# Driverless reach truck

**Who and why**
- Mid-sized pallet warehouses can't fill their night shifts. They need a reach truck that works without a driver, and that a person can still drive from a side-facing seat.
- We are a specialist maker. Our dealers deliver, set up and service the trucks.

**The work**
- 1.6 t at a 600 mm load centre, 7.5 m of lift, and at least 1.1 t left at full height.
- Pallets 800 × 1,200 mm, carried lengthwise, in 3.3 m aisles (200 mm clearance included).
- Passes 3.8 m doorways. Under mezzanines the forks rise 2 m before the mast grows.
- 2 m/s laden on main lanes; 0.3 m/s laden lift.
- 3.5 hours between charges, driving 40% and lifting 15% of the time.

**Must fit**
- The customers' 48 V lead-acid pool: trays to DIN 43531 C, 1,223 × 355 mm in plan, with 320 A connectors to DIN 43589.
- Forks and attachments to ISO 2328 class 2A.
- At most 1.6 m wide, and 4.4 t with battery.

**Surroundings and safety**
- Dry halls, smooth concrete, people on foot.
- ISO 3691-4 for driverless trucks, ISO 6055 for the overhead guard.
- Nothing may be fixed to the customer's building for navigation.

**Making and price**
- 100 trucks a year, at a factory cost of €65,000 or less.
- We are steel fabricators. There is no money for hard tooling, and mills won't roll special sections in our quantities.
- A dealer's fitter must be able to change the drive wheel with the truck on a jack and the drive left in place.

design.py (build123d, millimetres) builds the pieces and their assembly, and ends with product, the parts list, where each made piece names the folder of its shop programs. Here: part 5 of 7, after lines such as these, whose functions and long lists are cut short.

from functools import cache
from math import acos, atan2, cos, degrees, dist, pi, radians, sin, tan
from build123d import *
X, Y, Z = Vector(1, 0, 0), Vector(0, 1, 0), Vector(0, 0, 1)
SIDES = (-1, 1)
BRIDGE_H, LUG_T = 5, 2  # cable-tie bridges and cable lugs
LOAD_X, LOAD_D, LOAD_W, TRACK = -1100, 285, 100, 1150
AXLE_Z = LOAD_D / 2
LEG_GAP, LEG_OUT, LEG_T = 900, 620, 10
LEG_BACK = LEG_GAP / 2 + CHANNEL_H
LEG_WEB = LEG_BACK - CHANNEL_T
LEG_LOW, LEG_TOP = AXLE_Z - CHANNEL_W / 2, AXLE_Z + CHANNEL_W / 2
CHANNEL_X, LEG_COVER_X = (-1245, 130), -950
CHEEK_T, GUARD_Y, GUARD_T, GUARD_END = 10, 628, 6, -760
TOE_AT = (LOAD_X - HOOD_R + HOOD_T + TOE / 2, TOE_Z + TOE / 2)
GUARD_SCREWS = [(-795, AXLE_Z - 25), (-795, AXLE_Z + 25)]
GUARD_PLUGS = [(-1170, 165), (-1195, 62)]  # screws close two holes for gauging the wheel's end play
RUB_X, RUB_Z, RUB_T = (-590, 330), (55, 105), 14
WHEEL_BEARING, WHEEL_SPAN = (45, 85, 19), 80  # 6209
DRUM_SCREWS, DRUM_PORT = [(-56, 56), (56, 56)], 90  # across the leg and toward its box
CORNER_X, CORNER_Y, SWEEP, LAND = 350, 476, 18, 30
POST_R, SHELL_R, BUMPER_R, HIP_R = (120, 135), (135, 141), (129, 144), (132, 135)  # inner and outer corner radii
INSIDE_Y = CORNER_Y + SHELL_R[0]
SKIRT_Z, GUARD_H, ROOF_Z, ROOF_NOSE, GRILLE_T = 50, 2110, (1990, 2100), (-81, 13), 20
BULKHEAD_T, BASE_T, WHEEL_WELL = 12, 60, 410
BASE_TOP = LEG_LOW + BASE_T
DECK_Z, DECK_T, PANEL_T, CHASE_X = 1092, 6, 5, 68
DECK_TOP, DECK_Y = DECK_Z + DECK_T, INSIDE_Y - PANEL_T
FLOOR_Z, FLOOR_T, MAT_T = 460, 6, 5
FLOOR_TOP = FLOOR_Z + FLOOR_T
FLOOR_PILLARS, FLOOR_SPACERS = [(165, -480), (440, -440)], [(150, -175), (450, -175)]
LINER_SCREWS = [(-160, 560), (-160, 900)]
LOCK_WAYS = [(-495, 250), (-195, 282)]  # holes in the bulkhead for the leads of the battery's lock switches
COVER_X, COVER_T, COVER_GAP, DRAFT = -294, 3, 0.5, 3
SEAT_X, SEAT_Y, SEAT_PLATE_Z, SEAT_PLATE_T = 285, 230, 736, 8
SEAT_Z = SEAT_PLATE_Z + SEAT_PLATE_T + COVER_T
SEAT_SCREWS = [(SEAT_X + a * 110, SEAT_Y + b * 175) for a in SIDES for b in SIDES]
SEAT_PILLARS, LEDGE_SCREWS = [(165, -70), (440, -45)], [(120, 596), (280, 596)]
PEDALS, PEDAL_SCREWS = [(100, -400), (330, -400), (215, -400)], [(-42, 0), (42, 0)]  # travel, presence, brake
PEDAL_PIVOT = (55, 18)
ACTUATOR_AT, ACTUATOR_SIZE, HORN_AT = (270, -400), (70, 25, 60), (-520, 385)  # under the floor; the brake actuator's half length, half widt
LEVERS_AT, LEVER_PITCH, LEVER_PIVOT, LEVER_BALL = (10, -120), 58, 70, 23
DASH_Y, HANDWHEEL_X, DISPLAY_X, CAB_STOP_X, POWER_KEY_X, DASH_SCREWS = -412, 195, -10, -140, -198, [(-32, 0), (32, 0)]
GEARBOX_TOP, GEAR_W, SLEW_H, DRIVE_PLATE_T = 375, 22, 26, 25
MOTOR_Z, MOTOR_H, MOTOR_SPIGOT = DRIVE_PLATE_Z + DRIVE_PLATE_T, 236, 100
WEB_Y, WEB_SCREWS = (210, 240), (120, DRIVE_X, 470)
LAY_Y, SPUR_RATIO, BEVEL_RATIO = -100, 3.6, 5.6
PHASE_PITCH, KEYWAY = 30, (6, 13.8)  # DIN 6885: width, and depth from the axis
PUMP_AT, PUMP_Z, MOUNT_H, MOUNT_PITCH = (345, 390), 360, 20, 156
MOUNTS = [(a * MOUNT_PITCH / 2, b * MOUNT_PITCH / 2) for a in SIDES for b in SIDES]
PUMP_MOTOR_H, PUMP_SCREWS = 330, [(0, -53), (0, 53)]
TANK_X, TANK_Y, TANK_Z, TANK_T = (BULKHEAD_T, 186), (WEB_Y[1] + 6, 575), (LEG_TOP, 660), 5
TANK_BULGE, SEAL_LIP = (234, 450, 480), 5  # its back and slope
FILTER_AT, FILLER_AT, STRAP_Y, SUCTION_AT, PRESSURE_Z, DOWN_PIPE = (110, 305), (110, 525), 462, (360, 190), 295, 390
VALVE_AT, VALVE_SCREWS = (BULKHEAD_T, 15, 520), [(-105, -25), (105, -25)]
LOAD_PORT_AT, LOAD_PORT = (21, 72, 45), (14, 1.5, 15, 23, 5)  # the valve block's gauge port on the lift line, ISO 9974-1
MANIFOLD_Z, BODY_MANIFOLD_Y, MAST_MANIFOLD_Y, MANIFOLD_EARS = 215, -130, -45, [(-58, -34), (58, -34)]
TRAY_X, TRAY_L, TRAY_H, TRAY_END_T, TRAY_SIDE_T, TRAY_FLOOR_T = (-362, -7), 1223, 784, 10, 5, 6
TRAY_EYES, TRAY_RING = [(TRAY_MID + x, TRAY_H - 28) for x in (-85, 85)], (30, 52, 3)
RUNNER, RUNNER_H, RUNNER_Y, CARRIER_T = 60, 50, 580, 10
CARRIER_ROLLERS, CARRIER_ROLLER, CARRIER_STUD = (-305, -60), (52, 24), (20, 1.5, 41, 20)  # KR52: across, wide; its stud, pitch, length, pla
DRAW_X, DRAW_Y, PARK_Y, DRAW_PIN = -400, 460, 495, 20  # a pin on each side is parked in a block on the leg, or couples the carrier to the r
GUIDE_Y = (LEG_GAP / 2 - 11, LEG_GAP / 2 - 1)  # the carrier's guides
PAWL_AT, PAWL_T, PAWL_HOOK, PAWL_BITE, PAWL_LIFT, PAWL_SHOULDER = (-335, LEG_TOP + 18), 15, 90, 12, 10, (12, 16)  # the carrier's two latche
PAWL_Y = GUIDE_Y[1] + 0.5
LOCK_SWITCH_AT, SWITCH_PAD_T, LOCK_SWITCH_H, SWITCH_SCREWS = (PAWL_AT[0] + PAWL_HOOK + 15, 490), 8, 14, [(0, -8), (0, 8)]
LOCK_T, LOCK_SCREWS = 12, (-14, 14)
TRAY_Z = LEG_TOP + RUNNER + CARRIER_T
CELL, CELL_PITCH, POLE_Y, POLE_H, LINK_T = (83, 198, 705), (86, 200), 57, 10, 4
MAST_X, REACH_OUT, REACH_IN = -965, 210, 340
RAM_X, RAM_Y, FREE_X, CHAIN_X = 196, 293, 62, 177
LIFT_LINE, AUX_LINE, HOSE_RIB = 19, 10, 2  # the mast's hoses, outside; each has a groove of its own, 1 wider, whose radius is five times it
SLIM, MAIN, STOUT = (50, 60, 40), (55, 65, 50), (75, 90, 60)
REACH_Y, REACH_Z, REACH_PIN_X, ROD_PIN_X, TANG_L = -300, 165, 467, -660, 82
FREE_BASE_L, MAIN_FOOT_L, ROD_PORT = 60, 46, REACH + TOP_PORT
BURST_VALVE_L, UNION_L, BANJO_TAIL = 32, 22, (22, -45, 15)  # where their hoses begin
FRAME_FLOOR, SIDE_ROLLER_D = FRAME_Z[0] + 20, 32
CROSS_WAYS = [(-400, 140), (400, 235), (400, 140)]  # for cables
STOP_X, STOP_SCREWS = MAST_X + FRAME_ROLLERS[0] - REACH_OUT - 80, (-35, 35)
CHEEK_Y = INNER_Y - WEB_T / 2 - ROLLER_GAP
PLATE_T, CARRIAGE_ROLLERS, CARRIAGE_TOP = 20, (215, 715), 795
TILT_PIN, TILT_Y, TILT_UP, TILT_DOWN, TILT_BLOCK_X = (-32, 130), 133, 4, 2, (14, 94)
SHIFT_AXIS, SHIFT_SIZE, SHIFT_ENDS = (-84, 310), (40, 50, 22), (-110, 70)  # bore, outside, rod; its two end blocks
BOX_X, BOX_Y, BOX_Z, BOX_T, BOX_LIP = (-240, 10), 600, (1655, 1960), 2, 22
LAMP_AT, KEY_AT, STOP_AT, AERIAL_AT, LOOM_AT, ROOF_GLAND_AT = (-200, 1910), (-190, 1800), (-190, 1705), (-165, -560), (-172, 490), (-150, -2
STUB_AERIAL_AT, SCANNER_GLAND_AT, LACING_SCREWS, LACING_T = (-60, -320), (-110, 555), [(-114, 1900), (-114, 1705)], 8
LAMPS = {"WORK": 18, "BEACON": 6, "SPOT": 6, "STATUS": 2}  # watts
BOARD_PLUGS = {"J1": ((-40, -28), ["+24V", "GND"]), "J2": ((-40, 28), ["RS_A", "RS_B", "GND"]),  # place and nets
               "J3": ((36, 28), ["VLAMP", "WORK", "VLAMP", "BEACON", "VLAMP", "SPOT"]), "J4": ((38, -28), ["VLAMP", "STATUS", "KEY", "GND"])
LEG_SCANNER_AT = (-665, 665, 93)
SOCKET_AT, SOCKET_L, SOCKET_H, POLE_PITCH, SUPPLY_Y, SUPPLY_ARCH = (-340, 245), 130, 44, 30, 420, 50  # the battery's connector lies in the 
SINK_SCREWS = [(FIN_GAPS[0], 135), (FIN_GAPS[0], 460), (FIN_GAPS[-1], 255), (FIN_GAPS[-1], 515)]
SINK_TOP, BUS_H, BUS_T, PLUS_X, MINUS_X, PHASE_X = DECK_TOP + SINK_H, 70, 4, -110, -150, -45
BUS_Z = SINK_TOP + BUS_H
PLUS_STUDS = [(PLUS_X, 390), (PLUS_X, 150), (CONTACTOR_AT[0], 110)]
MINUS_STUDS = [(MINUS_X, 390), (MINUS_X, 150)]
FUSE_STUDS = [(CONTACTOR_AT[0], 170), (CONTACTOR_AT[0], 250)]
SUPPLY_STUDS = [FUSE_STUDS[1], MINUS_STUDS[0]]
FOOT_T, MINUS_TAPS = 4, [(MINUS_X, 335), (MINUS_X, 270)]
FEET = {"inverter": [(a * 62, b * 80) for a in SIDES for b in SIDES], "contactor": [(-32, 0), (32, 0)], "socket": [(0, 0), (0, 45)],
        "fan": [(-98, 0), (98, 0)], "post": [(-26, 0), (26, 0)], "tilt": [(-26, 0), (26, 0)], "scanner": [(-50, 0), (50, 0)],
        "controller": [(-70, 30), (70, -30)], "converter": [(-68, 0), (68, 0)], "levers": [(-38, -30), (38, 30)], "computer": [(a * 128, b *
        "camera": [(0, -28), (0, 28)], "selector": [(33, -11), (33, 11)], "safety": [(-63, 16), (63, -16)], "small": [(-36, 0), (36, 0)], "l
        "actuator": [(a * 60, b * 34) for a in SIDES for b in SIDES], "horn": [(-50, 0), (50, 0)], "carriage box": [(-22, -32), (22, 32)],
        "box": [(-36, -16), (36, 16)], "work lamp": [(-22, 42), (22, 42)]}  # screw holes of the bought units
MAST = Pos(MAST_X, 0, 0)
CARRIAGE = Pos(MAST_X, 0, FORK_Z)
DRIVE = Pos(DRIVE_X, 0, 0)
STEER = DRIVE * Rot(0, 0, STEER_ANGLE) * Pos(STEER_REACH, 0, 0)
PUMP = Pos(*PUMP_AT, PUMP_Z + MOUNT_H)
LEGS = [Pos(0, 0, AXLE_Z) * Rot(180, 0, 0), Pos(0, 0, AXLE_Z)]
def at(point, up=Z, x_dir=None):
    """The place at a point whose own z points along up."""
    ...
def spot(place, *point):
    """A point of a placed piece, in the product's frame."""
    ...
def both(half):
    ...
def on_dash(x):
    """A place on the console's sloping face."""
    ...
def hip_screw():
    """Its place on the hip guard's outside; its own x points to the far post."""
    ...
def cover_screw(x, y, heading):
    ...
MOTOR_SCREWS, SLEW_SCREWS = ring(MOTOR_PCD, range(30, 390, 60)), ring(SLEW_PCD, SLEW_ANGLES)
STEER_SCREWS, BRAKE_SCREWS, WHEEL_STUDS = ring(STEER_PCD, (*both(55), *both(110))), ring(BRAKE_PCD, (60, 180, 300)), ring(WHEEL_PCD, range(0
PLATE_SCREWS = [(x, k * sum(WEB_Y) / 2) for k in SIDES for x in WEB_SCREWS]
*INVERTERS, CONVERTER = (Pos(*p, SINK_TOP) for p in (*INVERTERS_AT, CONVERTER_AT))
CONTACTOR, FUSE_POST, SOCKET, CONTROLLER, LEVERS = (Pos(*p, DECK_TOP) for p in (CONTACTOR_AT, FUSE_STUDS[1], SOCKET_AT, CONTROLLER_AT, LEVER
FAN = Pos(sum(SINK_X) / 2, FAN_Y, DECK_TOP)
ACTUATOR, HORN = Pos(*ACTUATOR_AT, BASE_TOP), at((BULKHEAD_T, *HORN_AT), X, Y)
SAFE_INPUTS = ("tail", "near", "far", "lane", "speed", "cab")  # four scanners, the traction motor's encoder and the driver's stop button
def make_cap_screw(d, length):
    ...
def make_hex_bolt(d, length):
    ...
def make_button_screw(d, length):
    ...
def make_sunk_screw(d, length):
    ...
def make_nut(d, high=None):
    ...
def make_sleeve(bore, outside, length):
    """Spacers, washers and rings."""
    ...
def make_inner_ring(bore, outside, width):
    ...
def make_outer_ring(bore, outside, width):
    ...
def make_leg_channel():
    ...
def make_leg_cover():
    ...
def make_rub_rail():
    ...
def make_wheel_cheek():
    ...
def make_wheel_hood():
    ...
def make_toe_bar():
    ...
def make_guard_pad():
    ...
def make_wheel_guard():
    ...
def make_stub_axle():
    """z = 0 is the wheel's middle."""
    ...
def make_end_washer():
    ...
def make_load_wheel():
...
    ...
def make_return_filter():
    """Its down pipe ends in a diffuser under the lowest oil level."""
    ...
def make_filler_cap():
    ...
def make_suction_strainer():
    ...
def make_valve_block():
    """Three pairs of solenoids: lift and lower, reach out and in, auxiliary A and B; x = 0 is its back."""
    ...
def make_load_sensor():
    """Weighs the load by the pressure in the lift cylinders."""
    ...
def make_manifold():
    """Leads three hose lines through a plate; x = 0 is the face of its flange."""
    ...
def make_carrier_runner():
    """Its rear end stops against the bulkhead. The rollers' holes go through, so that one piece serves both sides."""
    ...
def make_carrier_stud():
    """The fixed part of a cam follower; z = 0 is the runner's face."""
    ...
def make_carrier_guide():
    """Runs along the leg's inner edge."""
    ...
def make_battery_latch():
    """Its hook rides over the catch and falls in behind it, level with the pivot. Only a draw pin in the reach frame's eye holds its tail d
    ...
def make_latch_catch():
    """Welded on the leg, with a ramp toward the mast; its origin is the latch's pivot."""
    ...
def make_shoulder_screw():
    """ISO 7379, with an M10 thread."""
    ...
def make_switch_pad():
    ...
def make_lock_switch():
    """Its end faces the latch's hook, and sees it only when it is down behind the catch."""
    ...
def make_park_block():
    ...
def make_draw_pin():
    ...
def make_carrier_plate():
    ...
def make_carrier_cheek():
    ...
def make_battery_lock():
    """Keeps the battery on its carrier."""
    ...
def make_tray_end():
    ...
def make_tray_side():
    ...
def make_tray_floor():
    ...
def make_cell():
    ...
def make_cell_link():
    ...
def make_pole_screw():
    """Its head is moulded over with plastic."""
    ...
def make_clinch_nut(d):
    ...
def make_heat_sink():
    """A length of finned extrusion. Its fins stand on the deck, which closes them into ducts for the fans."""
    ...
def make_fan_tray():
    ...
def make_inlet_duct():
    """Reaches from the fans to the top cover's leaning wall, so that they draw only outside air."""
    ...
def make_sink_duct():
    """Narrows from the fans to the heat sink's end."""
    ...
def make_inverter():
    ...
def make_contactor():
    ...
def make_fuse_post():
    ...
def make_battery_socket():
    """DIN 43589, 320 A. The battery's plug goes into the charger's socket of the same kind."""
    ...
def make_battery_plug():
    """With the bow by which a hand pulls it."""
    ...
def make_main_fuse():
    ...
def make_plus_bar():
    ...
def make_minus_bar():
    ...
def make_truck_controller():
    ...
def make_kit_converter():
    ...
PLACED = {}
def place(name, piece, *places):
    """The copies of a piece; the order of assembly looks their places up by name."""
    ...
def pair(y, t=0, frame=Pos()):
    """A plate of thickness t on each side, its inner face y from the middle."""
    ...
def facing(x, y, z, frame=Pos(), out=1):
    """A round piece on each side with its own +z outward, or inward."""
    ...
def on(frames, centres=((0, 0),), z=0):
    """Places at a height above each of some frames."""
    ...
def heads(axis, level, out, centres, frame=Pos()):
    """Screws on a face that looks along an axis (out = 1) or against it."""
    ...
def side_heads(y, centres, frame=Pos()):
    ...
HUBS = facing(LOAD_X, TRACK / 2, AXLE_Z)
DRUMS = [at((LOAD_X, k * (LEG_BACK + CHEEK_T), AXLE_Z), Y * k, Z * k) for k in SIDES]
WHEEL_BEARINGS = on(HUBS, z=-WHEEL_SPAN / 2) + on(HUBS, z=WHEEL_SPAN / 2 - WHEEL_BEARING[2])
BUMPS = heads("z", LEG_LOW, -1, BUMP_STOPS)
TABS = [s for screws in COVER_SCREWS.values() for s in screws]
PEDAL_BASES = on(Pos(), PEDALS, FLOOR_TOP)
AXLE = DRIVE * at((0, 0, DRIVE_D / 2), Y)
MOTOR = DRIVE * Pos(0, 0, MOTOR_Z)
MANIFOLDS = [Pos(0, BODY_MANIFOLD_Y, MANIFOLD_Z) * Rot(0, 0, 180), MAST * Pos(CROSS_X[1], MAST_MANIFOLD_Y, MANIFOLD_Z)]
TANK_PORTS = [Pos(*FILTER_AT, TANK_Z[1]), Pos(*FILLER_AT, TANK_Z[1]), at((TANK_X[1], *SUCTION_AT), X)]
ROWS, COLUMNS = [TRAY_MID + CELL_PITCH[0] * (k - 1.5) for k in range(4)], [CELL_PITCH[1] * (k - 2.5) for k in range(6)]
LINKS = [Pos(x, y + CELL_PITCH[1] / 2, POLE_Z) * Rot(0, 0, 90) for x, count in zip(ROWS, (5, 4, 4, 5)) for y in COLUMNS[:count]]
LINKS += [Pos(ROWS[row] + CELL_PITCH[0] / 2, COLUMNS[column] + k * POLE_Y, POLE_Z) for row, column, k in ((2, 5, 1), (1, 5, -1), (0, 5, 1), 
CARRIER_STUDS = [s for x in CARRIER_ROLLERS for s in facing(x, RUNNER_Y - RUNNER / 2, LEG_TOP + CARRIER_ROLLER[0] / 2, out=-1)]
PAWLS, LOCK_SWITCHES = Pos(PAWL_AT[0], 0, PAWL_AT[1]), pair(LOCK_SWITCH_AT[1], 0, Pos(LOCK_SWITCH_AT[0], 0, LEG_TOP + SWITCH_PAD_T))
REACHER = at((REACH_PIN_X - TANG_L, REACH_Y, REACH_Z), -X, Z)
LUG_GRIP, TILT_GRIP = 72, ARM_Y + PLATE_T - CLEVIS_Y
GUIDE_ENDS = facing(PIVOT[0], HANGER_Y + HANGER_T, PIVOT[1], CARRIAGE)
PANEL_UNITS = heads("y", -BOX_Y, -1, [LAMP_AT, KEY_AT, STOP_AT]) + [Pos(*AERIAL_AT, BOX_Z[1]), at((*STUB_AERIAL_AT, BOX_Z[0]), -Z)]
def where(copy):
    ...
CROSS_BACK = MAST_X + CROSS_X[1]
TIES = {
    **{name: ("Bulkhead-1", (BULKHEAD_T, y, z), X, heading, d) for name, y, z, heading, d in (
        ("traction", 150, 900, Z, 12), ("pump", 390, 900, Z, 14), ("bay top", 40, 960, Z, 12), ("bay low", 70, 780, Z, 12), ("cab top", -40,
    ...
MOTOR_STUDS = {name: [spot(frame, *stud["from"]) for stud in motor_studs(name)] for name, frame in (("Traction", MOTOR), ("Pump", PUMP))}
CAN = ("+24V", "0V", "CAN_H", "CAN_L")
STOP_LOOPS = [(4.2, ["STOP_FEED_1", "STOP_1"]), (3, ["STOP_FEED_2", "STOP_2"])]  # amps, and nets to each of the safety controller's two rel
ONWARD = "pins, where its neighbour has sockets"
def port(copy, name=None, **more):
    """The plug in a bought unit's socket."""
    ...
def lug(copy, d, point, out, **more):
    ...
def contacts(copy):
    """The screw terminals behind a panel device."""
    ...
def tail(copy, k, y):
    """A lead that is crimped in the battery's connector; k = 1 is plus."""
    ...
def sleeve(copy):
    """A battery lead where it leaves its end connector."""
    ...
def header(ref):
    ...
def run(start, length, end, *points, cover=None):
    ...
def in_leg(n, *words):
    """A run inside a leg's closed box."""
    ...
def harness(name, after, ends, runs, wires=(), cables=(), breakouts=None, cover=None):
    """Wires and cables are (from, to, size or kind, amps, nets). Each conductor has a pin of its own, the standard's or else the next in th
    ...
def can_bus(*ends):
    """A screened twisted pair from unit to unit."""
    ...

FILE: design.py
def motor_leads(name, inverter, size, amps):
    """Three leads from an inverter's studs down the chase to a motor's."""
    ends, runs, y, tie, motor = {}, [], where(inverter).position.Y, name.lower(), f"{name} motor-1"
    for k, phase, stud in zip((-1, 0, 1), "UVW", MOTOR_STUDS[name]):
        ends[f"{phase} out"], ends[f"{phase} in"] = lug(inverter, 8, (PHASE_X, y + k * PHASE_PITCH, BUS_Z), X), lug(motor, 8, stud, -X)
        runs += [run(f"{phase} out", PHASE_LENGTHS[name][0], tie, (38, y + 18 * k, DECK_Z)), run(tie, PHASE_LENGTHS[name][k + 2], f"{phase} in", (55, (y + stud.Y) / 2, 710))]
    return harness(f"{name} leads", "Bus screw-1", ends, runs, [(f"{p} out", f"{p} in", size, amps, [f"{name} {p}"]) for p in "UVW"])


def encoder_lead(name, inverter, lengths, *points):
    """Speed and temperature go straight to the motor's inverter."""
    tie = f"{name.lower()} encoder"
    return harness(f"{name} encoder lead", "Bus screw-1", {"inverter": port(inverter, "motor"), "motor": port(f"{name} motor-1")},
                   [run("inverter", lengths[0], tie, (36, TIES[tie][1][1], DECK_Z)), run(tie, lengths[1], "motor", *points)],
                   cables=[("inverter", "motor", SCANNER_CABLE, 0.1, ["+5V", "0V", "ENC_A", "ENC_B", "TEMP+", "TEMP-"])])


PHASE_LENGTHS = {"Traction": (360, 395, 380, 365), "Pump": (360, 385, 378, 385)}  # to the tie, and on to U, V and W
SENSOR_CABLE, CAMERA_CABLE, DRAG_CABLE, SCANNER_CABLE = "4x0.25 screened cable", "4x0.25 screened robot cable", "4x0.5 screened robot cable", "6x0.25 screened cable"
CAN_PAIR, SWITCH_CABLE, COIL_CABLE, LANE_CABLE = "2x0.34 screened twisted pair cable", "3x0.25 cable", "2x0.5 cable", "6x0.25 screened robot cable"
CABLE_D = {CAN_PAIR: 4, SWITCH_CABLE: 4, COIL_CABLE: 5, SENSOR_CABLE: 5, CAMERA_CABLE: 5, DRAG_CABLE: 6, SCANNER_CABLE: 6, LANE_CABLE: 6, "Cat6": 5.5, "coax RG174": 2.8}
HOSE_D = {"suction hose 42x32": 42, "return hose 26x19": 26, "hydraulic hose 19x13": LIFT_LINE, "hydraulic hose 14x8": 14, "hydraulic hose 12x6": 12,
          "hydraulic hose 10x5": AUX_LINE, "hydraulic hose 6x3": 6, "brake hose 5x2": 5}
SUCTION_HOSE, RETURN_HOSE, MAIN_HOSE, MAST_HOSE, REACH_HOSE, AUX_HOSE, PILOT_HOSE, BRAKE_HOSE = HOSE_D
DUTIES = {"Lift": MAIN_HOSE, "Auxiliary A": AUX_HOSE, "Auxiliary B": AUX_HOSE}


def harnesses():
    """The power leads carry the root mean square of a shift: lifting takes 275 A for 15% of it, driving 150 A for 40%, which makes 143 A from the battery."""
    carriage, bus_top, scanner_nets = lambda *point: spot(CARRIAGE, *point), BUS_Z + BUS_T, ["+24V_SAFE", "GND", "OSSD_1", "OSSD_2", "FIELD_1", "FIELD_2"]
    return [
        # Long enough to stay plugged in while the reach frame draws the battery out
        {**harness("Battery leads", "Bus screw-1",
                   {"plus plug": tail("Battery plug-1", 1, -1.5 * SOCKET_L), "minus plug": tail("Battery plug-1", -1, -1.5 * SOCKET_L),
                    "plus": sleeve("End connector-2"), "minus": sleeve("End connector-1")},
                   [run("plus plug", 595, "plus tie", (-290, -110, 1070)), run("plus tie", 134, "plus"), run("minus plug", 610, "minus tie", (-320, -140, 1078)), run("minus tie", 134, "minus")],
                   [("plus plug", "plus", "95 mm2 flex", 143, ["+48V"]), ("minus plug", "minus", "95 mm2 flex", 143, ["B-"])]),
         "holds": {f"{pole} tie": {"tie": link, "at": spot(where(link), 0, 0, 23.6), "along": Y} for pole, link in (("minus", "Cell link-10"), ("plus", "Cell link-14"))}},
        harness("Supply leads", "Bus screw-1",
                {"plus socket": tail("Battery socket-1", 1, SOCKET_L / 2), "minus socket": tail("Battery socket-1", -1, SOCKET_L / 2),
                 "plus": lug("Bus screw-7", 8, (*SUPPLY_STUDS[0], bus_top), Y, mm2=95), "minus": lug("Bus screw-4", 8, (*SUPPLY_STUDS[1], bus_top), -X, mm2=95)},  # tubular lugs 95-8
                [run("plus socket", 340, "plus", (COVER_X - 28, SUPPLY_Y - 45, DECK_TOP + 14), (COVER_X - 8, SUPPLY_Y - 12, DECK_TOP + 9), (COVER_X + 16, SUPPLY_Y - 10, DECK_TOP + 9)),
                 run("minus socket", 345, "minus", (COVER_X - 12, SUPPLY_Y + 9, DECK_TOP + 9), (COVER_X + 16, SUPPLY_Y + 12, DECK_TOP + 9))],
                [("plus socket", "plus", "95 mm2 flex", 143, ["+48V"]), ("minus socket", "minus", "95 mm2 flex", 143, ["B-"])]),
        motor_leads("Traction", "Inverter-1", "50 mm2 flex", 95),
        motor_leads("Pump", "Inverter-2", "50 mm2 flex", 105),
        encoder_lead("Traction", "Inverter-1", (480, 420), (50, 190, 735), (125, 182, 690)),
        encoder_lead("Pump", "Inverter-2", (480, 375), (55, 448, 722), (130, 470, 695)),
        harness("Steering leads", "Bus screw-1", {"motor": port("Steering motor-1"), "fuse": port("Contactor-1", "steering"), "minus": lug("Minus bar-1", 4, (*MINUS_TAPS[1], bus_top), -X)},
                [run("fuse", 130, "pair"), run("minus", 80, "pair"), run("pair", 410, "steering leads", (36, 236, DECK_Z), cover="braid"),
                 run("steering leads", 410, "motor", (55, 236, 728), (120, 234, 716), cover="braid")],
                [("motor", "fuse", "4 mm2", 15, ["+48V_STEER"]), ("motor", "minus", "4 mm2", 15, ["B-"])], breakouts={"pair": ((-135, 270, 1160), X)}),
        harness("Deck loom", "Bus screw-1",
                {"controller": port("Truck controller-1", "deck", keyed="code 4"), "contactor": port("Contactor-1"), "drive": port("Inverter-1", keyed="key A"), "lift": port("Inverter-2", keyed="key B"),
                 "converter": port("Kit converter-1", "deck"), "fans": port("Fan tray-1"), "minus": lug("Minus bar-1", 4, (*MINUS_TAPS[0], bus_top), -X)},
                [run("controller", 100, "first"), run("first", 125, "contactor"), run("first", 160, "drive"), run("first", 140, "second"),
                 run("second", 115, "minus"), run("second", 145, "lift"), run("second", 155, "converter"), run("second", 415, "fans", (-30, 480, 1275))],
                [("controller", "contactor", "1.5 mm2", 8, ["+48V"]), ("contactor", "converter", "1.5 mm2", 4, ["+48V_KIT"]),
                 ("controller", "minus", "1.5 mm2", 8, ["B-"]), ("converter", "minus", "1.5 mm2", 4, ["B-"]), ("controller", "fans", "0.5 mm2", 0.7, ["FAN+", "FAN-"]),
                 *(("controller", "converter", "1 mm2", amps, nets) for amps, nets in STOP_LOOPS), ("controller", "contactor", "0.75 mm2", 0.6, ["STOP_1", "COIL-"]),
                 *(("controller", inverter, "0.75 mm2", 0.3, ["+48V_KEY", "STOP_2"]) for inverter in ("drive", "lift"))],
                can_bus("controller", "drive", "lift", "converter"), breakouts={"first": ((-190, 165, 1235), Z), "second": ((-175, 280, 1290), Y)}, cover="tape"),
        harness("Motor bay loom", "Bus screw-1",
                {"controller": port("Truck controller-1", "bay", keyed="code 1"), "brake": port("Parking brake-1"), "steering": port("Steering motor-1", "can"), "valves": port("Valve block-1"), "load": port("Load sensor-1")},
                [run("controller", 190, "bay top", (32, 26, 1085)), run("bay top", 190, "bay low"), run("bay low", 155, "fan", (42, 115, 705)), run("bay low", 125, "load"),
                 run("fan", 145, "brake"), run("fan", 200, "steering"), run("fan", 260, "valves", (160, 110, 640), (165, 50, 555))],
                [("controller", "brake", "0.75 mm2", 1.7, ["STOP_2", "BRAKE-"]), ("controller", "valves", "1 mm2", 3.6, ["STOP_1"]), ("controller", "valves", "0.5 mm2", 1.2, ["LIFT", "LOWER", "OUT", "IN", "AUX_A", "AUX_B"])],
                [("controller", "steering", SENSOR_CABLE, 0.3, CAN), ("controller", "load", SENSOR_CABLE, 0.05, [*CAN[:2], "LOAD_1", "LOAD_2"])], breakouts={"fan": ((105, 145, 700), X)}, cover="braid"),
        # Each M8 and M12 plug takes one cable; the bus goes on from a second socket of the levers and of the display
        harness("Cab loom", "Bus screw-1",
                {"controller": port("Truck controller-1", "cab", keyed="code 2"), "floor": port("Truck controller-1", "floor", keyed="code 3"),
                 "levers": port("Lever base-1"), "levers out": port("Lever base-1", "next", keyed=ONWARD), "display": port("Display-1"), "key": contacts("Power key-1"),
                 "travel": port("Pedal base-1"), "presence": port("Pedal base-2"), "brake": port("Master cylinder-1", keyed="red ring"), "actuator": port("Brake actuator-1"), "horn": port("Horn-1", keyed="too short to reach the other"),
                 "near lock": port("Lock switch-1"), "far lock": port("Lock switch-2"), "reach": port("Reach encoder-1", keyed="yellow ring"), "mast": port("Junction box-1", "c")},
                [run("controller", 195, "cab top", (46, -2, 1095), cover="braid"), run("floor", 240, "cab top", (50, -8, 1130), cover="braid"), run("cab top", 80, "desk", cover="braid"), run("desk", 115, "levers"),
                 run("desk", 210, "knee", cover="braid"), run("levers out", 185, "knee"), run("knee", 220, "dash", cover="braid"), run("dash", 135, "display"), run("dash", 295, "key", (-40, -490, 1118), cover="braid"),
                 run("cab top", 395, "cab middle", cover="braid"), run("cab middle", 230, "cab low", cover="braid"), run("cab low", 200, "foot well", cover="braid"),
                 run("foot well", 170, "travel"), run("foot well", 380, "presence", (200, -345, 385)), run("foot well", 245, "reach", (40, -345, 310), (6, -318, 250)),
                 run("foot well", 280, "brake", (130, -385, 310)), run("foot well", 315, "actuator", (120, -390, 285), cover="braid"),
                 run("foot well", 155, "corner", cover="braid"), run("corner", 130, "horn", cover="braid"), run("corner", 230, "near latch", (6, *LOCK_WAYS[0])), run("near latch", 80, "near lock"),
                 run("cab low", 330, "lock middle", (30, -190, 330), (6, *LOCK_WAYS[1])), run("lock middle", 242, "lock across"), run("lock across", 232, "lock far"), run("lock far", 155, "far latch"), run("far latch", 80, "far lock"),
                 run("cab low", 445, "reach fixed", (28, -60, 300), (50, -55, 190), (6, -40, 145), (-35, -10, 145)), run("reach fixed", 1025, "reach moving", (-350, 290, 145), cover="conduit 7"), run("reach moving", 185, "mast")],
                [("controller", "key", "0.5 mm2", 0.1, ["KEY_FEED", "KEY_ON"]), ("controller", "actuator", "0.75 mm2", 1, ["STOP_2", "DRUMS-"]), ("controller", "horn", "0.75 mm2", 1.5, ["HORN+", "HORN-"])],
                [("controller", "mast", DRAG_CABLE, 2, CAN), ("controller", "reach", SENSOR_CABLE, 0.1, CAN), ("controller", "levers", SENSOR_CABLE, 0.3, CAN), ("levers out", "display", SENSOR_CABLE, 0.2, CAN),
                 *(("floor", end, SWITCH_CABLE, 0.05, nets) for end, nets in (("travel", ["+5V", "0V", "TRAVEL"]), ("presence", ["+5V", "0V", "PRESENT"]), ("brake", ["+5V", "BRAKING", "ROLLING"]),
                                                                              ("near lock", [*CAN[:2], "LOCKED_1"]), ("far lock", [*CAN[:2], "LOCKED_2"])))],
                breakouts={"desk": ((32, -82, 950), Y), "dash": ((40, -465, 1080), Z)}),
        harness("Handwheel lead", "Dash screw-1", {"display": port("Display-1", "next", keyed=ONWARD), "handwheel": port("Steering sensor-1")},
                [run("display", 255, "handwheel")], cables=[("display", "handwheel", SENSOR_CABLE, 0.1, CAN)]),
        harness("Reel lead", "Reel screw-1", {"box": port("Junction box-1", "b"), "reel": port("Cable reel-1")},
                [run("box", 345, "reel", (CROSS_BACK + 45, -385, 195), (CROSS_BACK - 10, *CROSS_WAYS[0]))], cables=[("box", "reel", DRAG_CABLE, 1.7, CAN)]),
        harness("Mast camera lead", "Camera screw-1", {"box": port("Junction box-1", "a"), "camera": port("Mast camera-1", exit=-X)},
                [run("box", 100, "manifold"), run("manifold", 345, "frame", (CROSS_BACK + 10, 120, 250)), run("frame", 560, "upright", (CROSS_BACK + 35, 370, 245), (CROSS_BACK - 10, *CROSS_WAYS[1]), (MAST_X + 170, 385, 310)),
                 run("upright", 520, "rail low", (MAST_X + 170, 360, 900)), run("rail low", 482, "rail middle"), run("rail middle", 482, "rail top"), run("rail top", 240, "camera")],
                cables=[("box", "camera", SENSOR_CABLE, 0.3, CAN)]),
        harness("Carriage feed", "Cable grip-1", {"grip": port("Cable grip-1", exit=-X), "box": port("Carriage box-1", "feed")},
                [run("grip", 340, "arm", carriage(10, -450, 820), carriage(-40, -400, 815)), run("arm", 235, "box", carriage(-75, -205, 825), carriage(-100, -205, 770))], cables=[("grip", "box", SENSOR_CABLE, 1.7, CAN)]),
        harness("Height sensor lead", "Cable grip-1", {"box": port("Carriage box-1", "height"), "sensor": port("Height sensor-1", exit=Y)},
                [run("box", 400, "sensor")], cables=[("box", "sensor", SENSOR_CABLE, 0.2, CAN)]),
        harness("Fork loom", "Backrest bolt-1",
                {**{f"{name} socket": port("Carriage box-1", name, keyed=f"sleeve marked {name}") for name in ("selector", "camera", "tilt")},
                 "selector": port("Selector valve-1"), "camera": port("Pallet camera-1"), "tilt": port("Tilt sensor-1", exit=Z)},
                [run("selector socket", 80, "plate"), run("camera socket", 85, "plate"), run("tilt socket", 77, "plate"),
                 run("plate", 275, "cheek", carriage(-45, 130, 660), carriage(0, 150, 640)), run("cheek", 125, "selector"),
                 run("plate", 365, "bar", carriage(-95, 125, 660)), run("bar", 245, "camera", carriage(-126, 100, 310), carriage(-118, 100, 235)),
                 run("plate", 315, "tilt", carriage(-50, 135, 665), carriage(-18, 105, 590))],
                cables=[("selector socket", "selector", COIL_CABLE, 1.2, ["SELECT+", "SELECT-"]), ("camera socket", "camera", CAMERA_CABLE, 0.4, CAN), ("tilt socket", "tilt", CAMERA_CABLE, 0.1, CAN)]),
        harness("Slack switch lead", "Backrest bolt-1", {"box": port("Carriage box-1", "slack"), "switch": port("Slack switch-1")},
                [run("box", 265, "near cheek", carriage(-45, -165, 660), carriage(0, -150, 640)), run("near cheek", 140, "switch")], cables=[("box", "switch", SWITCH_CABLE, 0.05, ["+24V", "TAUT_1", "TAUT_2"])]),
        harness("Stroke sensor lead", "Backrest bolt-1", {"tilt": port("Tilt sensor-1", "next", keyed=ONWARD), "stroke": port("Shift cylinder-1", exit=(0.35, 0, 0.94))},
                [run("tilt", 305, "stroke", carriage(-38, -80, 420), carriage(-62, -140, 372))], cables=[("tilt", "stroke", SENSOR_CABLE, 0.05, CAN)]),
        harness("Roof loom", "Roof screw-1",
                {"converter": port("Kit converter-1", "roof"), "safety": port("Safety controller-1", "loom"), "relays": port("Safety controller-1", "relays"), "power": port("Computer-1", "power"), "lamps": header("J1")},
                [run("converter", 280, "mouth", (*LOOM_AT, BOX_Z[0] - 65), cover="conduit 17"), run("mouth", 190, "loom", cover="braid"), run("loom", 95, "safety", cover="braid"), run("loom", 120, "relays", cover="braid"),
                 run("loom", 210, "computer", cover="braid"), run("computer", 105, "power", cover="braid"), run("computer", 415, "board", cover="braid"), run("board", 125, "lamps")],
                [("converter", "power", "0.75 mm2", 2.5, ["+24V_PC", "GND"]), ("converter", "safety", "0.5 mm2", 1.1, scanner_nets[:2]),
                 *(("converter", "relays", "1 mm2", amps, nets) for amps, nets in STOP_LOOPS), ("converter", "lamps", "0.34 mm2", 1.4, BOARD_PLUGS["J1"][1])],
                can_bus("converter", "safety", "power"), breakouts={"mouth": ((*LOOM_AT, BOX_Z[0] + 12), Z)}),
        harness("Scanner cable", "@scanner",
                {**{f"{name} input": port("Safety controller-1", name, fitted_in_place=True, after="Housing bolt-1", keyed=f"sleeve marked {name}") for name in SAFE_INPUTS},
                 "tail scanner": port("Safety scanner-1"), "near scanner": port("Leg scanner-1"), "far scanner": port("Leg scanner-2"), "lane scanner": port("Lane scanner-1"),
                 "encoder": port("Traction motor-1", "speed"), "stop": contacts("Stop button-2")},
                [*(run(f"{name} input", length, "gland") for name, length in zip(SAFE_INPUTS, (260, 255, 230, 225, 195, 190))),
                 run("gland", 330, "stay front", (*SCANNER_GLAND_AT, BOX_Z[0] - 10), (-55, 565, 1595), (20, 578, 1635), cover="tape"), run("stay front", 165, "stay rear", cover="tape"),
                 run("stay rear", 285, "post top", cover="tape"), run("post top", 422, "post middle", cover="tape"), run("post middle", 381, "post branch", cover="tape"),
                 run("post branch", 262, "post low", cover="tape"), run("post branch", 680, "encoder", (465, 490, 600), (485, 250, 598)),
                 run("post low", 435, "tail", (470, 480, 290), cover="tape"), run("tail", 280, "tail scanner", (500, 50, 277)), run("tail", 325, "tail middle"), run("tail middle", 350, "tail near"),
                 run("tail near", 445, "near leg", (440, -530, 205), (335, -585, 185)), run("post low", 435, "far leg", (385, 572, 215), (320, 590, 182)),
                 run("tail near", 430, "wall", (430, -545, 275), (335, -582, 290)), run("wall", 230, "wall low"), run("wall low", 272, "wall middle", cover="sleeve"), run("wall middle", 252, "wall top", cover="sleeve"),
                 run("wall top", 430, "stop", (30, -490, 1090), (-40, -500, 1130)),
                 run("tail middle", 305, "web rear", (525, -235, 238)), run("web rear", 332, "web front"), run("web front", 295, "lane way", (6, -268, 222), (-40, -245, 170)), run("lane way", 152, "lane fixed"),
                 run("lane fixed", 930, "lane moving", (-305, 270, 120), cover="conduit 7"), run("lane moving", 170, "lane turn", (MAST_X + 322, -60, FRAME_FLOOR + 8)), run("lane turn", 325, "lane side"),
                 run("lane side", 325, "lane scanner", (CROSS_BACK - 10, *CROSS_WAYS[2])),
                 *(in_leg(n, f"{side} leg", 880, f"{side} scanner", (LEG_SCANNER_AT[0] + 90, k * 535, AXLE_Z)) for side, n, k in (("near", 1, -1), ("far", 2, 1)))],
                cables=[*((f"{name} input", f"{name} scanner", LANE_CABLE if name == "lane" else SCANNER_CABLE, 0.3, scanner_nets) for name in SAFE_INPUTS[:4]),
                        ("speed input", "encoder", SENSOR_CABLE, 0.1, [*scanner_nets[:2], "SPEED_A", "SPEED_B"]), ("cab input", "stop", SENSOR_CABLE, 0.1, ["TEST_1", "CAB_STOP_1", "TEST_2", "CAB_STOP_2"])],
                breakouts={"gland": ((*SCANNER_GLAND_AT, BOX_Z[0] + 40), Z)}),
        harness("Panel wires", "Roof screw-1",
                {"safety": port("Safety controller-1", "panel"), "button": contacts("Stop button-1"), "far button": contacts("Stop button-3"), "key": contacts("Key switch-1"), "lamp": contacts("Status lamp-1"), "plug": header("J4")},
                [run("safety", 90, "sides", cover="braid"), run("sides", 150, "far end", cover="braid"), run("far end", 140, "far button", cover="braid"), run("sides", 125, "stop far", cover="braid"),
                 run("stop far", 563, "stop near", cover="braid"), run("stop near", 195, "button", cover="braid"), run("stop near", 255, "lacing", cover="braid"),
                 run("lacing", 120, "key"), run("plug", 125, "panel"), run("panel", 275, "lamp"), run("panel", 210, "key")],
                [*((a, b, "0.5 mm2", 0.1, [f"{net}_{n}"]) for n in (1, 2)  # each channel passes both buttons in series
                   for a, b, net in (("safety", "far button", "TEST"), ("far button", "button", "STOP_LINK"), ("button", "safety", "STOP_IN"))),
                 ("safety", "key", "0.34 mm2", 0.1, ["TEST_3", "AUTOMATIC", "MANUAL"]),
                 ("plug", "lamp", "0.34 mm2", 0.1, BOARD_PLUGS["J4"][1][:2]), ("plug", "key", "0.34 mm2", 0.1, BOARD_PLUGS["J4"][1][2:])],
                breakouts={"sides": ((-150, 300, BOX_Z[0] + 25), Y)}, cover="twisted"),
        harness("Board link", "Roof screw-1", {"io": port("Computer-1", "io"), "plug": header("J2")},
                [run("io", 255, "link"), run("link", 150, "plug")], [("io", "plug", "0.25 mm2", 0.1, BOARD_PLUGS["J2"][1])], cover="twisted"),
        harness("Radio link", "Roof screw-1", {"net": port("Computer-1", "radio"), "radio": port("Radio-1", "net")}, [run("net", 300, "radio")], cables=[("net", "radio", "Cat6", 0.2, [])]),
        harness("Aerial lead", "Roof screw-1", {"radio": port("Radio-1", "aerial"), "aerial": {"on": "Aerial-1", "by": "SMA", "at": spot(PANEL_UNITS[3], 0, 0, -40), "out": -Z}},
                [run("radio", 115, "aerial")], cables=[("radio", "aerial", "coax RG174", 0.1, [])]),
        harness("Stub aerial lead", "Roof screw-1", {"radio": port("Radio-1", "stub", keyed="either socket will do"), "aerial": {"on": "Stub aerial-1", "by": "SMA", "at": spot(PANEL_UNITS[4], 0, 0, -40), "out": Z}},
                [run("radio", 275, "aerial", (-105, -400, 1810))], cables=[("radio", "aerial", "coax RG174", 0.1, [])]),
        harness("Roof wires", "Roof screw-1",
                {"plug": header("J3"), "lamp": port("Work lamp-1"), "beacon": port("Beacon-1"), "spot": port("Spot lamp-1", keyed="blue ring"), "net": port("Computer-1", "camera"), "camera": port("Roof camera-1")},
                [run("plug", 265, "riser", cover="braid"), run("net", 135, "riser"), run("riser", 315, "roof front", (*ROOF_GLAND_AT, 2020), (-80, -190, 2112), cover="braid"),
                 run("roof front", 232, "roof rear", cover="braid"), run("roof rear", 610, "lamp", (270, 40, 2108), (395, -250, 2112), cover="braid"), run("roof rear", 290, "beacon", cover="braid"),
                 run("roof rear", 320, "spot", cover="braid"), run("roof rear", 360, "camera")],
                [("plug", unit, "0.34 mm2", LAMPS[net] / 24, ["VLAMP", net]) for unit, net in zip(("lamp", "beacon", "spot"), LAMPS)],
                [("net", "camera", "Cat6", 0.2, [])], breakouts={"riser": ((*ROOF_GLAND_AT, BOX_Z[1] - 20), Z)}),
    ]


def fitting(copy, point, out):
    return {"on": copy, "by": "fitting", "at": point, "out": out}


def hose_line(name, after, kind, start, end, *runs):
    return harness(name, after, {"start": fitting(*start), "end": fitting(*end)}, runs, cables=[("start", "end", kind, 0, [])])


def brake_line(side, k, *runs):
    """From the brake actuator into the open rear end of a leg's box, and forward inside it."""
    n, y = (3 + k) // 2, k * (LEG_BACK + CHEEK_T / 2)
    return hose_line(f"Brake line, {side} leg", "Drum screw-1", BRAKE_HOSE, ("Brake actuator-1", spot(ACTUATOR, 40 + 12 * k, -ACTUATOR_SIZE[1], 38), -Y),
                     (f"Drum brake-{n}", (LOAD_X + DRUM_PORT + 6, y, AXLE_Z), X), *runs, in_leg(n, f"{side} brake", 1200, "end", (LEG_COVER_X + 20, y, AXLE_Z)))

def hoses():
    """The unions in the bought units' ports count as the hoses' end fittings."""
    valve, carriage = lambda x, y: ("Valve block-1", (x, y, VALVE_AT[2] - 45), -Z), lambda *point: spot(CARRIAGE, *point)
    return [
        hose_line("Suction hose", "@pump unit", SUCTION_HOSE, ("Suction strainer-1", (TANK_X[1] + 14, *SUCTION_AT), X), ("Gear pump-1", (PUMP_AT[0] - 40, *SUCTION_AT), -X),
                  run("start", 105, "end")),
        hose_line("Pressure hose", "Valve block-1", MAIN_HOSE, ("Gear pump-1", (PUMP_AT[0] - 42, PUMP_AT[1] - 52, PRESSURE_Z), -X), ("Valve block-1", (BULKHEAD_T + 80, 90, 510), X),
                  run("start", 500, "end", (200, 312, 355), (198, 262, 452), (208, 170, 492))),
        hose_line("Return hose", "Valve block-1", RETURN_HOSE, ("Valve block-1", (76, VALVE_AT[1] + 105, VALVE_AT[2] + 45), Z), ("Return filter-1", (FILTER_AT[0], FILTER_AT[1] - 46, TANK_Z[1] + SEAL_LIP + 26), -Y),
                  run("start", 217, "end")),
        hose_line("Reach out hose", "@reach cylinder", REACH_HOSE, valve(76, -55), ("Reach union-1", spot(where("Reach union-1"), 0, 0, UNION_L), Z), run("start", 645, "end", (66, -225, 385), (240, -290, 330))),
        hose_line("Reach in hose", "@reach cylinder", REACH_HOSE, valve(76, -85), ("Port elbow-1", spot(REACHER, SLIM[1] / 2 + 19, 0, ROD_PORT - 10), X),
                  run("start", 635, "end", (60, -225, 355), (90, -300, 290), (0, REACH_Y + 10, REACH_Z + 49))),
        # The lift line and the two auxiliary lines to the body's manifold, and their loops under the battery
        *(hose_line(f"{duty} hose", "Manifold-1", DUTIES[duty], valve(50, y - 50), ("Manifold-1", (50, BODY_MANIFOLD_Y + y, MANIFOLD_Z + 45), Z), run("start", 240, "end"))
          for duty, y in zip(DUTIES, (-28, 0, 28))),
        *(hose_line(f"{duty} loop", "Manifold-2", DUTIES[duty], ("Manifold-1", (-28, BODY_MANIFOLD_Y + 45, MANIFOLD_Z + z), Y), ("Manifold-2", (CROSS_BACK + 28, MAST_MANIFOLD_Y + 45, MANIFOLD_Z + z), Y),
                    run("start", length, "end", (-355, 250, MANIFOLD_Z + z))) for duty, z, length in zip(DUTIES, (-24, 0, 24), (1075, 1020, 1020))),
        *(hose_line(f"Main cylinder hose {n}", "Burst valve-1", MAST_HOSE, ("Manifold-2", spot(MAST, RAM_X, MAST_MANIFOLD_Y + 45 * k, MANIFOLD_Z), Y * k),
                    (f"Burst valve-{n}", spot(where(f"Burst valve-{n}"), 0, 0, BURST_VALVE_L), -Z), run("start", length, "end")) for n, k, length in ((1, -1, 250), (2, 1, 350))),
        *(hose_line(f"Sideshift hose {n}", "Guide bar-1", PILOT_HOSE, ("Selector valve-1", carriage(0, start, 332), -X), ("Shift cylinder-1", carriage(SHIFT_AXIS[0], y, SHIFT_AXIS[1] + 24.5), (0.4, 0, 0.9)),
                    run("start", length, "end", carriage(-52, y + 20, 380))) for n, start, y, length in ((1, 132, 35, 190), (2, 110, -80, 280))),
        *(hose_line(f"Tilt hose {n}", "Selector screw-1", PILOT_HOSE, ("Selector valve-1", carriage(52, y, 315), X), ("Tilt cylinder-2", carriage(84, y, TILT_PIN[1] + 40), Z), run("start", 170, "end"))
          for n, y in ((1, 112), (2, 132))),
        *(hose_line(f"Tilt link {n}", "Selector screw-1", PILOT_HOSE, *((f"Tilt cylinder-{(3 + k) // 2}", carriage(22, k * (2 * TILT_Y - CHEEK_Y + PLATE_T), z), -Y * k) for k in SIDES),
                    run("start", 210, "end", carriage(-6, 0, z))) for n, z in ((1, 122), (2, 142))),
        hose_line("Pedal brake line", "Drum screw-1", BRAKE_HOSE, ("Master cylinder-1", (PEDALS[2][0] + 16, PEDALS[2][1], FLOOR_TOP - 95), X), ("Brake actuator-1", spot(ACTUATOR, 57, 0, ACTUATOR_SIZE[2]), Z), run("start", 270, "end")),
        brake_line("near", -1, run("start", 350, "near brake", (365, -510, 165), (325, -580, 155))),
        brake_line("far", 1, run("start", 290, "bumper 1", (380, -490, 165), (460, -485, 170)), run("bumper 1", 415, "bumper 2"), run("bumper 2", 415, "bumper 3"),
                   run("bumper 3", 445, "far brake", (462, 520, 160), (340, 590, 148))),
    ]


if __name__ == "__main__":
    assembly = Compound(children=[
        # Legs and load wheels
        *place("Leg channel", make_leg_channel(), *LEGS),  # Leg channel
        *place("Leg cover", make_leg_cover(), *LEGS),  # Leg cover
        *place("Rub rail", make_rub_rail(), *pair(LEG_OUT, RUB_T)),  # Rub rail
        *place("Wheel cheek", make_wheel_cheek(), *pair(LEG_BACK, CHEEK_T)),  # Wheel cheek
        *place("Wheel hood", make_wheel_hood(), *pair(LEG_BACK, GUARD_Y - LEG_BACK)),  # Wheel hood
        *place("Toe bar", make_toe_bar(), *facing(TOE_AT[0], GUARD_Y, TOE_AT[1])),  # Toe bar
        *place("Guard pad", make_guard_pad(), *pair(LEG_OUT, GUARD_Y - LEG_OUT)),  # Guard pad
        *place("Wheel guard", make_wheel_guard(), *pair(GUARD_Y, GUARD_T)),  # Wheel guard
        *place("Guard screw", make_button_screw(8, 25), *side_heads(GUARD_Y + GUARD_T, [TOE_AT, *GUARD_SCREWS])),  # Guard screw
        *place("Guard plug", make_button_screw(6, 6), *side_heads(GUARD_Y + GUARD_T, GUARD_PLUGS)),  # Guard plug
        *place("Stub axle", make_stub_axle(), *HUBS),  # Stub axle
        *place("Drum brake", make_drum_brake(), *DRUMS),  # Drum brake
        *place("Drum screw", make_cap_screw(8, 14), *on(DRUMS, DRUM_SCREWS, 5)),  # Drum screw
        *place("Load wheel", make_load_wheel(), *HUBS),  # Load wheel
        *place("Wheel bearing inner", make_inner_ring(*WHEEL_BEARING), *WHEEL_BEARINGS),  # Wheel bearing inner
        *place("Wheel bearing outer", make_outer_ring(*WHEEL_BEARING), *WHEEL_BEARINGS),  # Wheel bearing outer
        *place("Wheel spacer", make_sleeve(45.5, 55, WHEEL_SPAN - 2 * WHEEL_BEARING[2]), *on(HUBS, z=WHEEL_BEARING[2] - WHEEL_SPAN / 2)),  # Wheel spacer
        *place("End washer", make_end_washer(), *on(HUBS, z=WHEEL_SPAN / 2), *GUIDE_ENDS),  # End washer
        *place("End screw", make_sunk_screw(10, 30), *on(PLACED["End washer"], z=8)),  # End screw
        *place("Reach stop", make_reach_stop(), *LEGS),  # Reach stop
        *place("Stop screw", make_cap_screw(10, 40), *(h for leg in LEGS for h in heads("y", LEG_WEB - 25, -1, [(STOP_X, z) for z in STOP_SCREWS], leg))),  # Stop screw
        # Body and overhead guard
        *place("Base plate", make_base_plate()),  # Base plate
        *place("Bump stop", make_bump_stop(), *BUMPS),  # Bump stop
        *place("Bump screw", make_cap_screw(12, 40), *on(BUMPS, z=20)),  # Bump screw
        *place("Bulkhead", make_bulkhead()),  # Bulkhead
        *place("Bumper", make_bumper()),  # Bumper
        *place("Shell", make_shell()),  # Shell
        *place("Hip guard", make_hip_guard()),  # Hip guard
        *place("Hip lug", make_hip_lug(), *on(hip_screw(), z=HIP_R[0] - HIP_R[1] - 0.1)),  # Hip lug
        *place("Hip screw", make_button_screw(6, 12), hip_screw()),  # Hip screw
        *place("Post", make_post(), *(Pos(CORNER_X, k * CORNER_Y, 0) * Rot(0, 0, k * (90 + SWEEP) / 2) for k in SIDES)),  # Post
        *place("Near panel", make_near_panel(), Pos(0, -INSIDE_Y, 0)),  # Near panel
        *place("Far panel", make_far_panel(), Pos(0, DECK_Y, 0)),  # Far panel
        *place("Deck", make_deck()),  # Deck
        *place("Knee panel", make_knee_panel()),  # Knee panel
        *place("Cover tab", make_cover_tab(), *(Pos(x, y, DECK_TOP) * Rot(0, 0, heading) for x, y, heading in TABS)),  # Cover tab
        *place("Tab nut", make_clinch_nut(5), *(cover_screw(*s) * at((0, 0, -COVER_T - 3), -Z) for s in TABS)),  # Tab nut
        *place("Roof band", make_roof_band()),  # Roof band
        *place("Roof side", make_roof_side(), *pair(CORNER_Y + POST_R[0], POST_R[1] - POST_R[0])),  # Roof side
        *place("Roof front", make_roof_front(), Pos(10, 0, ROOF_Z[0] + 8) * Rot(0, -43, 0)),  # Roof front
        *place("Roof grille", make_roof_grille()),  # Roof grille
        *place("Drive web", make_drive_web(), *pair(WEB_Y[0], WEB_Y[1] - WEB_Y[0])),  # Drive web
        *place("Base lug", make_cylinder_lug(BASE_TOP), *pair(LUG_GRIP / 2 - 15, 15, Pos(REACH_PIN_X, REACH_Y, REACH_Z))),  # Base lug
        *place("Tank shelf", make_tank_shelf()),  # Tank shelf
        *place("Pump bracket", make_pump_bracket()),  # Pump bracket
        *place("Floor pillar", make_pillar(FLOOR_Z - BASE_TOP), *on(Pos(), FLOOR_PILLARS, FLOOR_Z)),  # Floor pillar
        *place("Seat ledge", make_seat_ledge()),  # Seat ledge
        # Cab
        *place("Floor spacer", make_sleeve(9, 28, FLOOR_Z - MOTOR_Z), *on(Pos(), FLOOR_SPACERS, MOTOR_Z)),  # Floor spacer
        *place("Floor plate", make_floor_plate()),  # Floor plate
        *place("Floor screw", make_sunk_screw(8, 20), *on(Pos(), FLOOR_PILLARS, FLOOR_TOP)),  # Floor screw
        *place("Sill screw", make_sunk_screw(8, 35), *on(Pos(), FLOOR_SPACERS, FLOOR_TOP)),  # Sill screw
        *place("Floor mat", make_floor_mat()),  # Floor mat
        *place("Cab liner", make_cab_liner()),  # Cab liner
        *place("Liner screw", make_button_screw(6, 12), *heads("x", BULKHEAD_T + 2, 1, LINER_SCREWS)),  # Liner screw
        *place("Seat pillar", make_pillar(SEAT_PLATE_Z - MOTOR_Z), *on(Pos(), SEAT_PILLARS, SEAT_PLATE_Z)),  # Seat pillar
        *place("Seat plate", make_seat_plate()),  # Seat plate
        *place("Seat plate screw", make_sunk_screw(8, 25), *on(Pos(), SEAT_PILLARS + LEDGE_SCREWS, SEAT_PLATE_Z + SEAT_PLATE_T)),  # Seat plate screw
        *place("Motor cover", make_motor_cover()),  # Motor cover
        *place("Seat", make_seat(), Pos(SEAT_X, SEAT_Y, SEAT_Z)),  # Seat
        *place("Seat screw", make_hex_bolt(8, 20), *on(Pos(), SEAT_SCREWS, SEAT_Z + 6)),  # Seat screw
        *place("Console", make_console()),  # Console
        *place("Armrest", make_armrest()),  # Armrest
        *place("Top cover", make_top_cover()),  # Top cover
        *place("Cover washer", make_sleeve(5.3, 12, 1), *(cover_screw(*s) for s in TABS)),  # Cover washer
        *place("Cover screw", make_button_screw(5, 10), *on(PLACED["Cover washer"], z=1)),  # Cover screw
        *place("Steering sensor", make_steering_sensor(), on_dash(HANDWHEEL_X)),  # Steering sensor
        *place("Handwheel", make_handwheel(), on_dash(HANDWHEEL_X)),  # Handwheel
        *place("Display", make_display(), on_dash(DISPLAY_X)),  # Display
        *place("Dash screw", make_button_screw(5, 12), *(h for x in (HANDWHEEL_X, DISPLAY_X) for h in heads("z", -COVER_T, -1, DASH_SCREWS, on_dash(x)))),  # Dash screw
        *place("Lever base", make_lever_base(), LEVERS),  # Lever base
        *place("Lever", make_lever(), *on(LEVERS, [(0, y) for y in both(LEVER_PITCH / 2)], LEVER_PIVOT)),  # Lever
        *place("Pedal base", make_pedal_base(), *PEDAL_BASES[:2]),  # Pedal base
        *place("Treadle", make_treadle(), *(b * Pos(0, *PEDAL_PIVOT) for b in PEDAL_BASES[:2])),  # Treadle
        *place("Master cylinder", make_master_cylinder(), PEDAL_BASES[2]),  # Master cylinder
        *place("Brake treadle", make_treadle(), PEDAL_BASES[2] * Pos(0, *PEDAL_PIVOT)),  # Brake treadle
        *place("Pedal screw", make_cap_screw(5, 10), *on(PEDAL_BASES, PEDAL_SCREWS, FOOT_T)),  # Pedal screw
        *place("Brake actuator", make_brake_actuator(), ACTUATOR),  # Brake actuator
        *place("Actuator screw", make_cap_screw(5, 12), *on(ACTUATOR, FEET["actuator"], FOOT_T)),  # Actuator screw
        *place("Horn", make_horn(), HORN),  # Horn
        *place("Horn screw", make_cap_screw(5, 12), *on(HORN, FEET["horn"], FOOT_T)),  # Horn screw
        # Drive unit
        *place("Drive plate", make_drive_plate()),  # Drive plate
        *place("Gearbox", make_gearbox(), DRIVE),  # Gearbox
        *place("Gearbox pinion", make_gearbox_pinion(), DRIVE),  # Gearbox pinion
        *place("Gearbox layshaft", make_gearbox_layshaft(), DRIVE * Pos(0, LAY_Y, 0)),  # Gearbox layshaft
        *place("Gearbox hub", make_gearbox_hub(), AXLE),  # Gearbox hub
        *place("Drive wheel", make_drive_wheel(), AXLE),  # Drive wheel
        *place("Wheel nut", make_nut(14), *on(AXLE, WHEEL_STUDS, 33)),  # Wheel nut
        *place("Ring gear", make_ring_gear(), DRIVE * Pos(0, 0, GEARBOX_TOP)),  # Ring gear
        *place("Slewing inner ring", make_slewing_inner_ring(), DRIVE * Pos(0, 0, GEARBOX_TOP + GEAR_W)),  # Slewing inner ring
        *place("Slewing outer ring", make_slewing_outer_ring(), DRIVE * Pos(0, 0, GEARBOX_TOP + GEAR_W)),  # Slewing outer ring
        *place("Slewing screw", make_cap_screw(10, 50), *on(DRIVE, SLEW_SCREWS, GEARBOX_TOP + GEAR_W + 12)),  # Slewing screw
        *place("Traction motor", make_traction_motor(), MOTOR),  # Traction motor
        *place("Traction rotor", make_traction_rotor(), MOTOR),  # Traction rotor
        *place("Motor screw", make_cap_screw(10, 55), *on(MOTOR, MOTOR_SCREWS, 12)),  # Motor screw
        *place("Parking brake", make_parking_brake(), MOTOR * Pos(0, 0, MOTOR_H)),  # Parking brake
        *place("Brake disc", make_brake_disc(), MOTOR * Pos(0, 0, MOTOR_H)),  # Brake disc
        *place("Brake screw", make_cap_screw(6, 55), *on(MOTOR, BRAKE_SCREWS, MOTOR_H + 42)),  # Brake screw
        *place("Steering motor", make_steering_motor(), STEER * Pos(0, 0, MOTOR_Z)),  # Steering motor
        *place("Steering shaft", make_steering_shaft(), STEER * Pos(0, 0, MOTOR_Z)),  # Steering shaft
        *place("Steering pinion", make_steering_pinion(), STEER * Pos(0, 0, GEARBOX_TOP)),  # Steering pinion
        *place("Pinion washer", make_sleeve(8.4, 30, 2.5), STEER * at((0, 0, GEARBOX_TOP), -Z)),  # Pinion washer
        *place("Pinion screw", make_cap_screw(8, 20), STEER * at((0, 0, GEARBOX_TOP - 2.5), -Z)),  # Pinion screw
        *place("Steering screw", make_cap_screw(8, 30), *on(STEER, STEER_SCREWS, MOTOR_Z + 10)),  # Steering screw
        *place("Plate bolt", make_hex_bolt(14, 50), *on(Pos(), PLATE_SCREWS, MOTOR_Z)),  # Plate bolt
        # Hydraulic supply
        *place("Pump motor", make_pump_motor(), PUMP),  # Pump motor
        *place("Gear pump", make_gear_pump(), PUMP),  # Gear pump
        *place("Pump screw", make_cap_screw(8, 30), *heads("z", -14, -1, PUMP_SCREWS, PUMP)),  # Pump screw
        *place("Rubber mount", make_rubber_mount(), *on(PUMP, MOUNTS, -MOUNT_H)),  # Rubber mount
        *place("Mount nut", make_nut(8), *on(PUMP, MOUNTS, 10)),  # Mount nut
        *place("Tank", make_tank()),  # Tank
        *place("Tank strap", make_tank_strap()),  # Tank strap
        *place("Strap screw", make_cap_screw(6, 12), at((BULKHEAD_T + 3, STRAP_Y, TANK_Z[1] + 25), X)),  # Strap screw
        *place("Filter seal", make_tank_seal("Filter seal"), TANK_PORTS[0]),  # Filter seal
        *place("Filler seal", make_tank_seal("Filler seal"), TANK_PORTS[1]),  # Filler seal
        *place("Strainer seal", make_tank_seal("Strainer seal"), TANK_PORTS[2]),  # Strainer seal
        *place("Return filter", make_return_filter(), *on(TANK_PORTS[0], z=SEAL_LIP)),  # Return filter
        *place("Filler cap", make_filler_cap(), *on(TANK_PORTS[1], z=SEAL_LIP)),  # Filler cap
        *place("Suction strainer", make_suction_strainer(), *on(TANK_PORTS[2], z=SEAL_LIP)),  # Suction strainer
        *place("Valve block", make_valve_block(), Pos(VALVE_AT)),  # Valve block
        *place("Load sensor", make_load_sensor(), Pos(VALVE_AT) * Pos(LOAD_PORT_AT)),  # Load sensor
        *place("Valve screw", make_cap_screw(8, 90), *heads("x", 80, 1, VALVE_SCREWS, Pos(VALVE_AT))),  # Valve screw
        *place("Manifold", make_manifold(), *MANIFOLDS),  # Manifold
        *place("Manifold screw", make_cap_screw(8, 20), *(h for m in MANIFOLDS for h in heads("x", 8, 1, MANIFOLD_EARS, m))),  # Manifold screw
        # Battery
        *place("Carrier runner", make_carrier_runner(), *pair(RUNNER_Y, 0, Pos(0, 0, LEG_TOP))),  # Carrier runner
        *place("Carrier plate", make_carrier_plate()),  # Carrier plate
        *place("Carrier cheek", make_carrier_cheek(), *pair(TRAY_L / 2 + 1, 6)),  # Carrier cheek
        *place("Carrier guide", make_carrier_guide(), *pair(GUIDE_Y[0], 10, Pos(0, 0, LEG_TOP))),  # Carrier guide
        *place("Carrier stud", make_carrier_stud(), *CARRIER_STUDS),  # Carrier stud
        *place("Carrier roller", make_sleeve(28.1, *CARRIER_ROLLER), *on(CARRIER_STUDS, z=0.8)),  # Carrier roller
        *place("Park block", make_park_block(), *pair(PARK_Y, 0, Pos(DRAW_X, 0, LEG_TOP))),  # Park block
        *place("Draw pin", make_draw_pin(), *pair(PARK_Y, 0, Pos(DRAW_X, 0, TRAY_Z))),  # Draw pin
        *place("Battery latch", make_battery_latch(), *pair(PAWL_Y, PAWL_T, PAWLS)),  # Battery latch
        *place("Latch screw", make_shoulder_screw(), *side_heads(GUIDE_Y[1] + PAWL_SHOULDER[1], [PAWL_AT])),  # Latch screw
        *place("Latch catch", make_latch_catch(), *pair(PAWL_Y + 1, PAWL_T, PAWLS)),  # Latch catch
        *place("Switch pad", make_switch_pad(), *LOCK_SWITCHES),  # Switch pad
        *place("Lock switch", make_lock_switch(), *LOCK_SWITCHES),  # Lock switch
        *place("Lock switch screw", make_cap_screw(5, 20), *on(LOCK_SWITCHES, SWITCH_SCREWS, LOCK_SWITCH_H)),  # Lock switch screw
        *place("Battery lock", make_battery_lock(), *pair(RUNNER_Y, 0, Pos(TRAY_X[0], 0, LEG_TOP))),  # Battery lock
        *place("Lock screw", make_button_screw(10, 30), *heads("x", TRAY_X[0] - LOCK_T, -1, [(y + v, LEG_TOP + RUNNER / 2) for y in both(RUNNER_Y) for v in LOCK_SCREWS])),  # Lock screw
        *place("Tray floor", make_tray_floor(), Pos(0, 0, TRAY_Z)),  # Tray floor
        *place("Tray side", make_tray_side(), Pos(TRAY_X[0], 0, TRAY_Z), Pos(TRAY_X[1] - TRAY_SIDE_T, 0, TRAY_Z)),  # Tray side
        *place("Tray end", make_tray_end(), *pair(TRAY_L / 2 - TRAY_END_T, TRAY_END_T, Pos(0, 0, TRAY_Z))),  # Tray end
        *place("Tray ring", make_sleeve(*TRAY_RING), *side_heads(TRAY_L / 2, TRAY_EYES, Pos(0, 0, TRAY_Z))),  # Tray ring
        *place("Cell", make_cell(), *on(Pos(), [(x, y) for x in ROWS for y in COLUMNS], TRAY_Z + TRAY_FLOOR_T)),  # Cell
        *place("Cell link", make_cell_link(), *LINKS),  # Cell link
        *place("Pole screw", make_pole_screw(), *on(LINKS, [(x, 0) for x in both(CELL_PITCH[0] / 2)], LINK_T)),  # Pole screw
        # Power electrics
        *place("Heat sink", make_heat_sink(), Pos(0, 0, DECK_TOP)),  # Heat sink
        *place("Sink screw", make_cap_screw(5, 40), *on(Pos(), SINK_SCREWS, SINK_TOP)),  # Sink screw
        *place("Fan tray", make_fan_tray(), FAN),  # Fan tray
        *place("Inlet duct", make_inlet_duct(), Pos(0, 0, DECK_TOP)),  # Inlet duct
        *place("Sink duct", make_sink_duct(), Pos(0, 0, DECK_TOP)),  # Sink duct
        *place("Inverter", make_inverter(), *INVERTERS),  # Inverter
        *place("Contactor", make_contactor(), CONTACTOR),  # Contactor
        *place("Battery socket", make_battery_socket(), SOCKET),  # Battery socket
        *place("Battery plug", make_battery_plug(), SOCKET),  # Battery plug
        *place("Fuse post", make_fuse_post(), FUSE_POST),  # Fuse post

        *place("Main fuse", make_main_fuse(), Pos(FUSE_STUDS[0][0], (FUSE_STUDS[0][1] + FUSE_STUDS[1][1]) / 2, BUS_Z)),  # Main fuse
        *place("Plus bar", make_plus_bar(), Pos(0, 0, BUS_Z)),  # Plus bar
        *place("Minus bar", make_minus_bar(), Pos(0, 0, BUS_Z)),  # Minus bar
        *place("Bus screw", make_hex_bolt(8, 16), *(Pos(*s, BUS_Z + BUS_T + LUG_T * (s in SUPPLY_STUDS)) for s in PLUS_STUDS + MINUS_STUDS + FUSE_STUDS)),  # Bus screw
        *place("Truck controller", make_truck_controller(), CONTROLLER),  # Truck controller
        *place("Kit converter", make_kit_converter(), CONVERTER),  # Kit converter
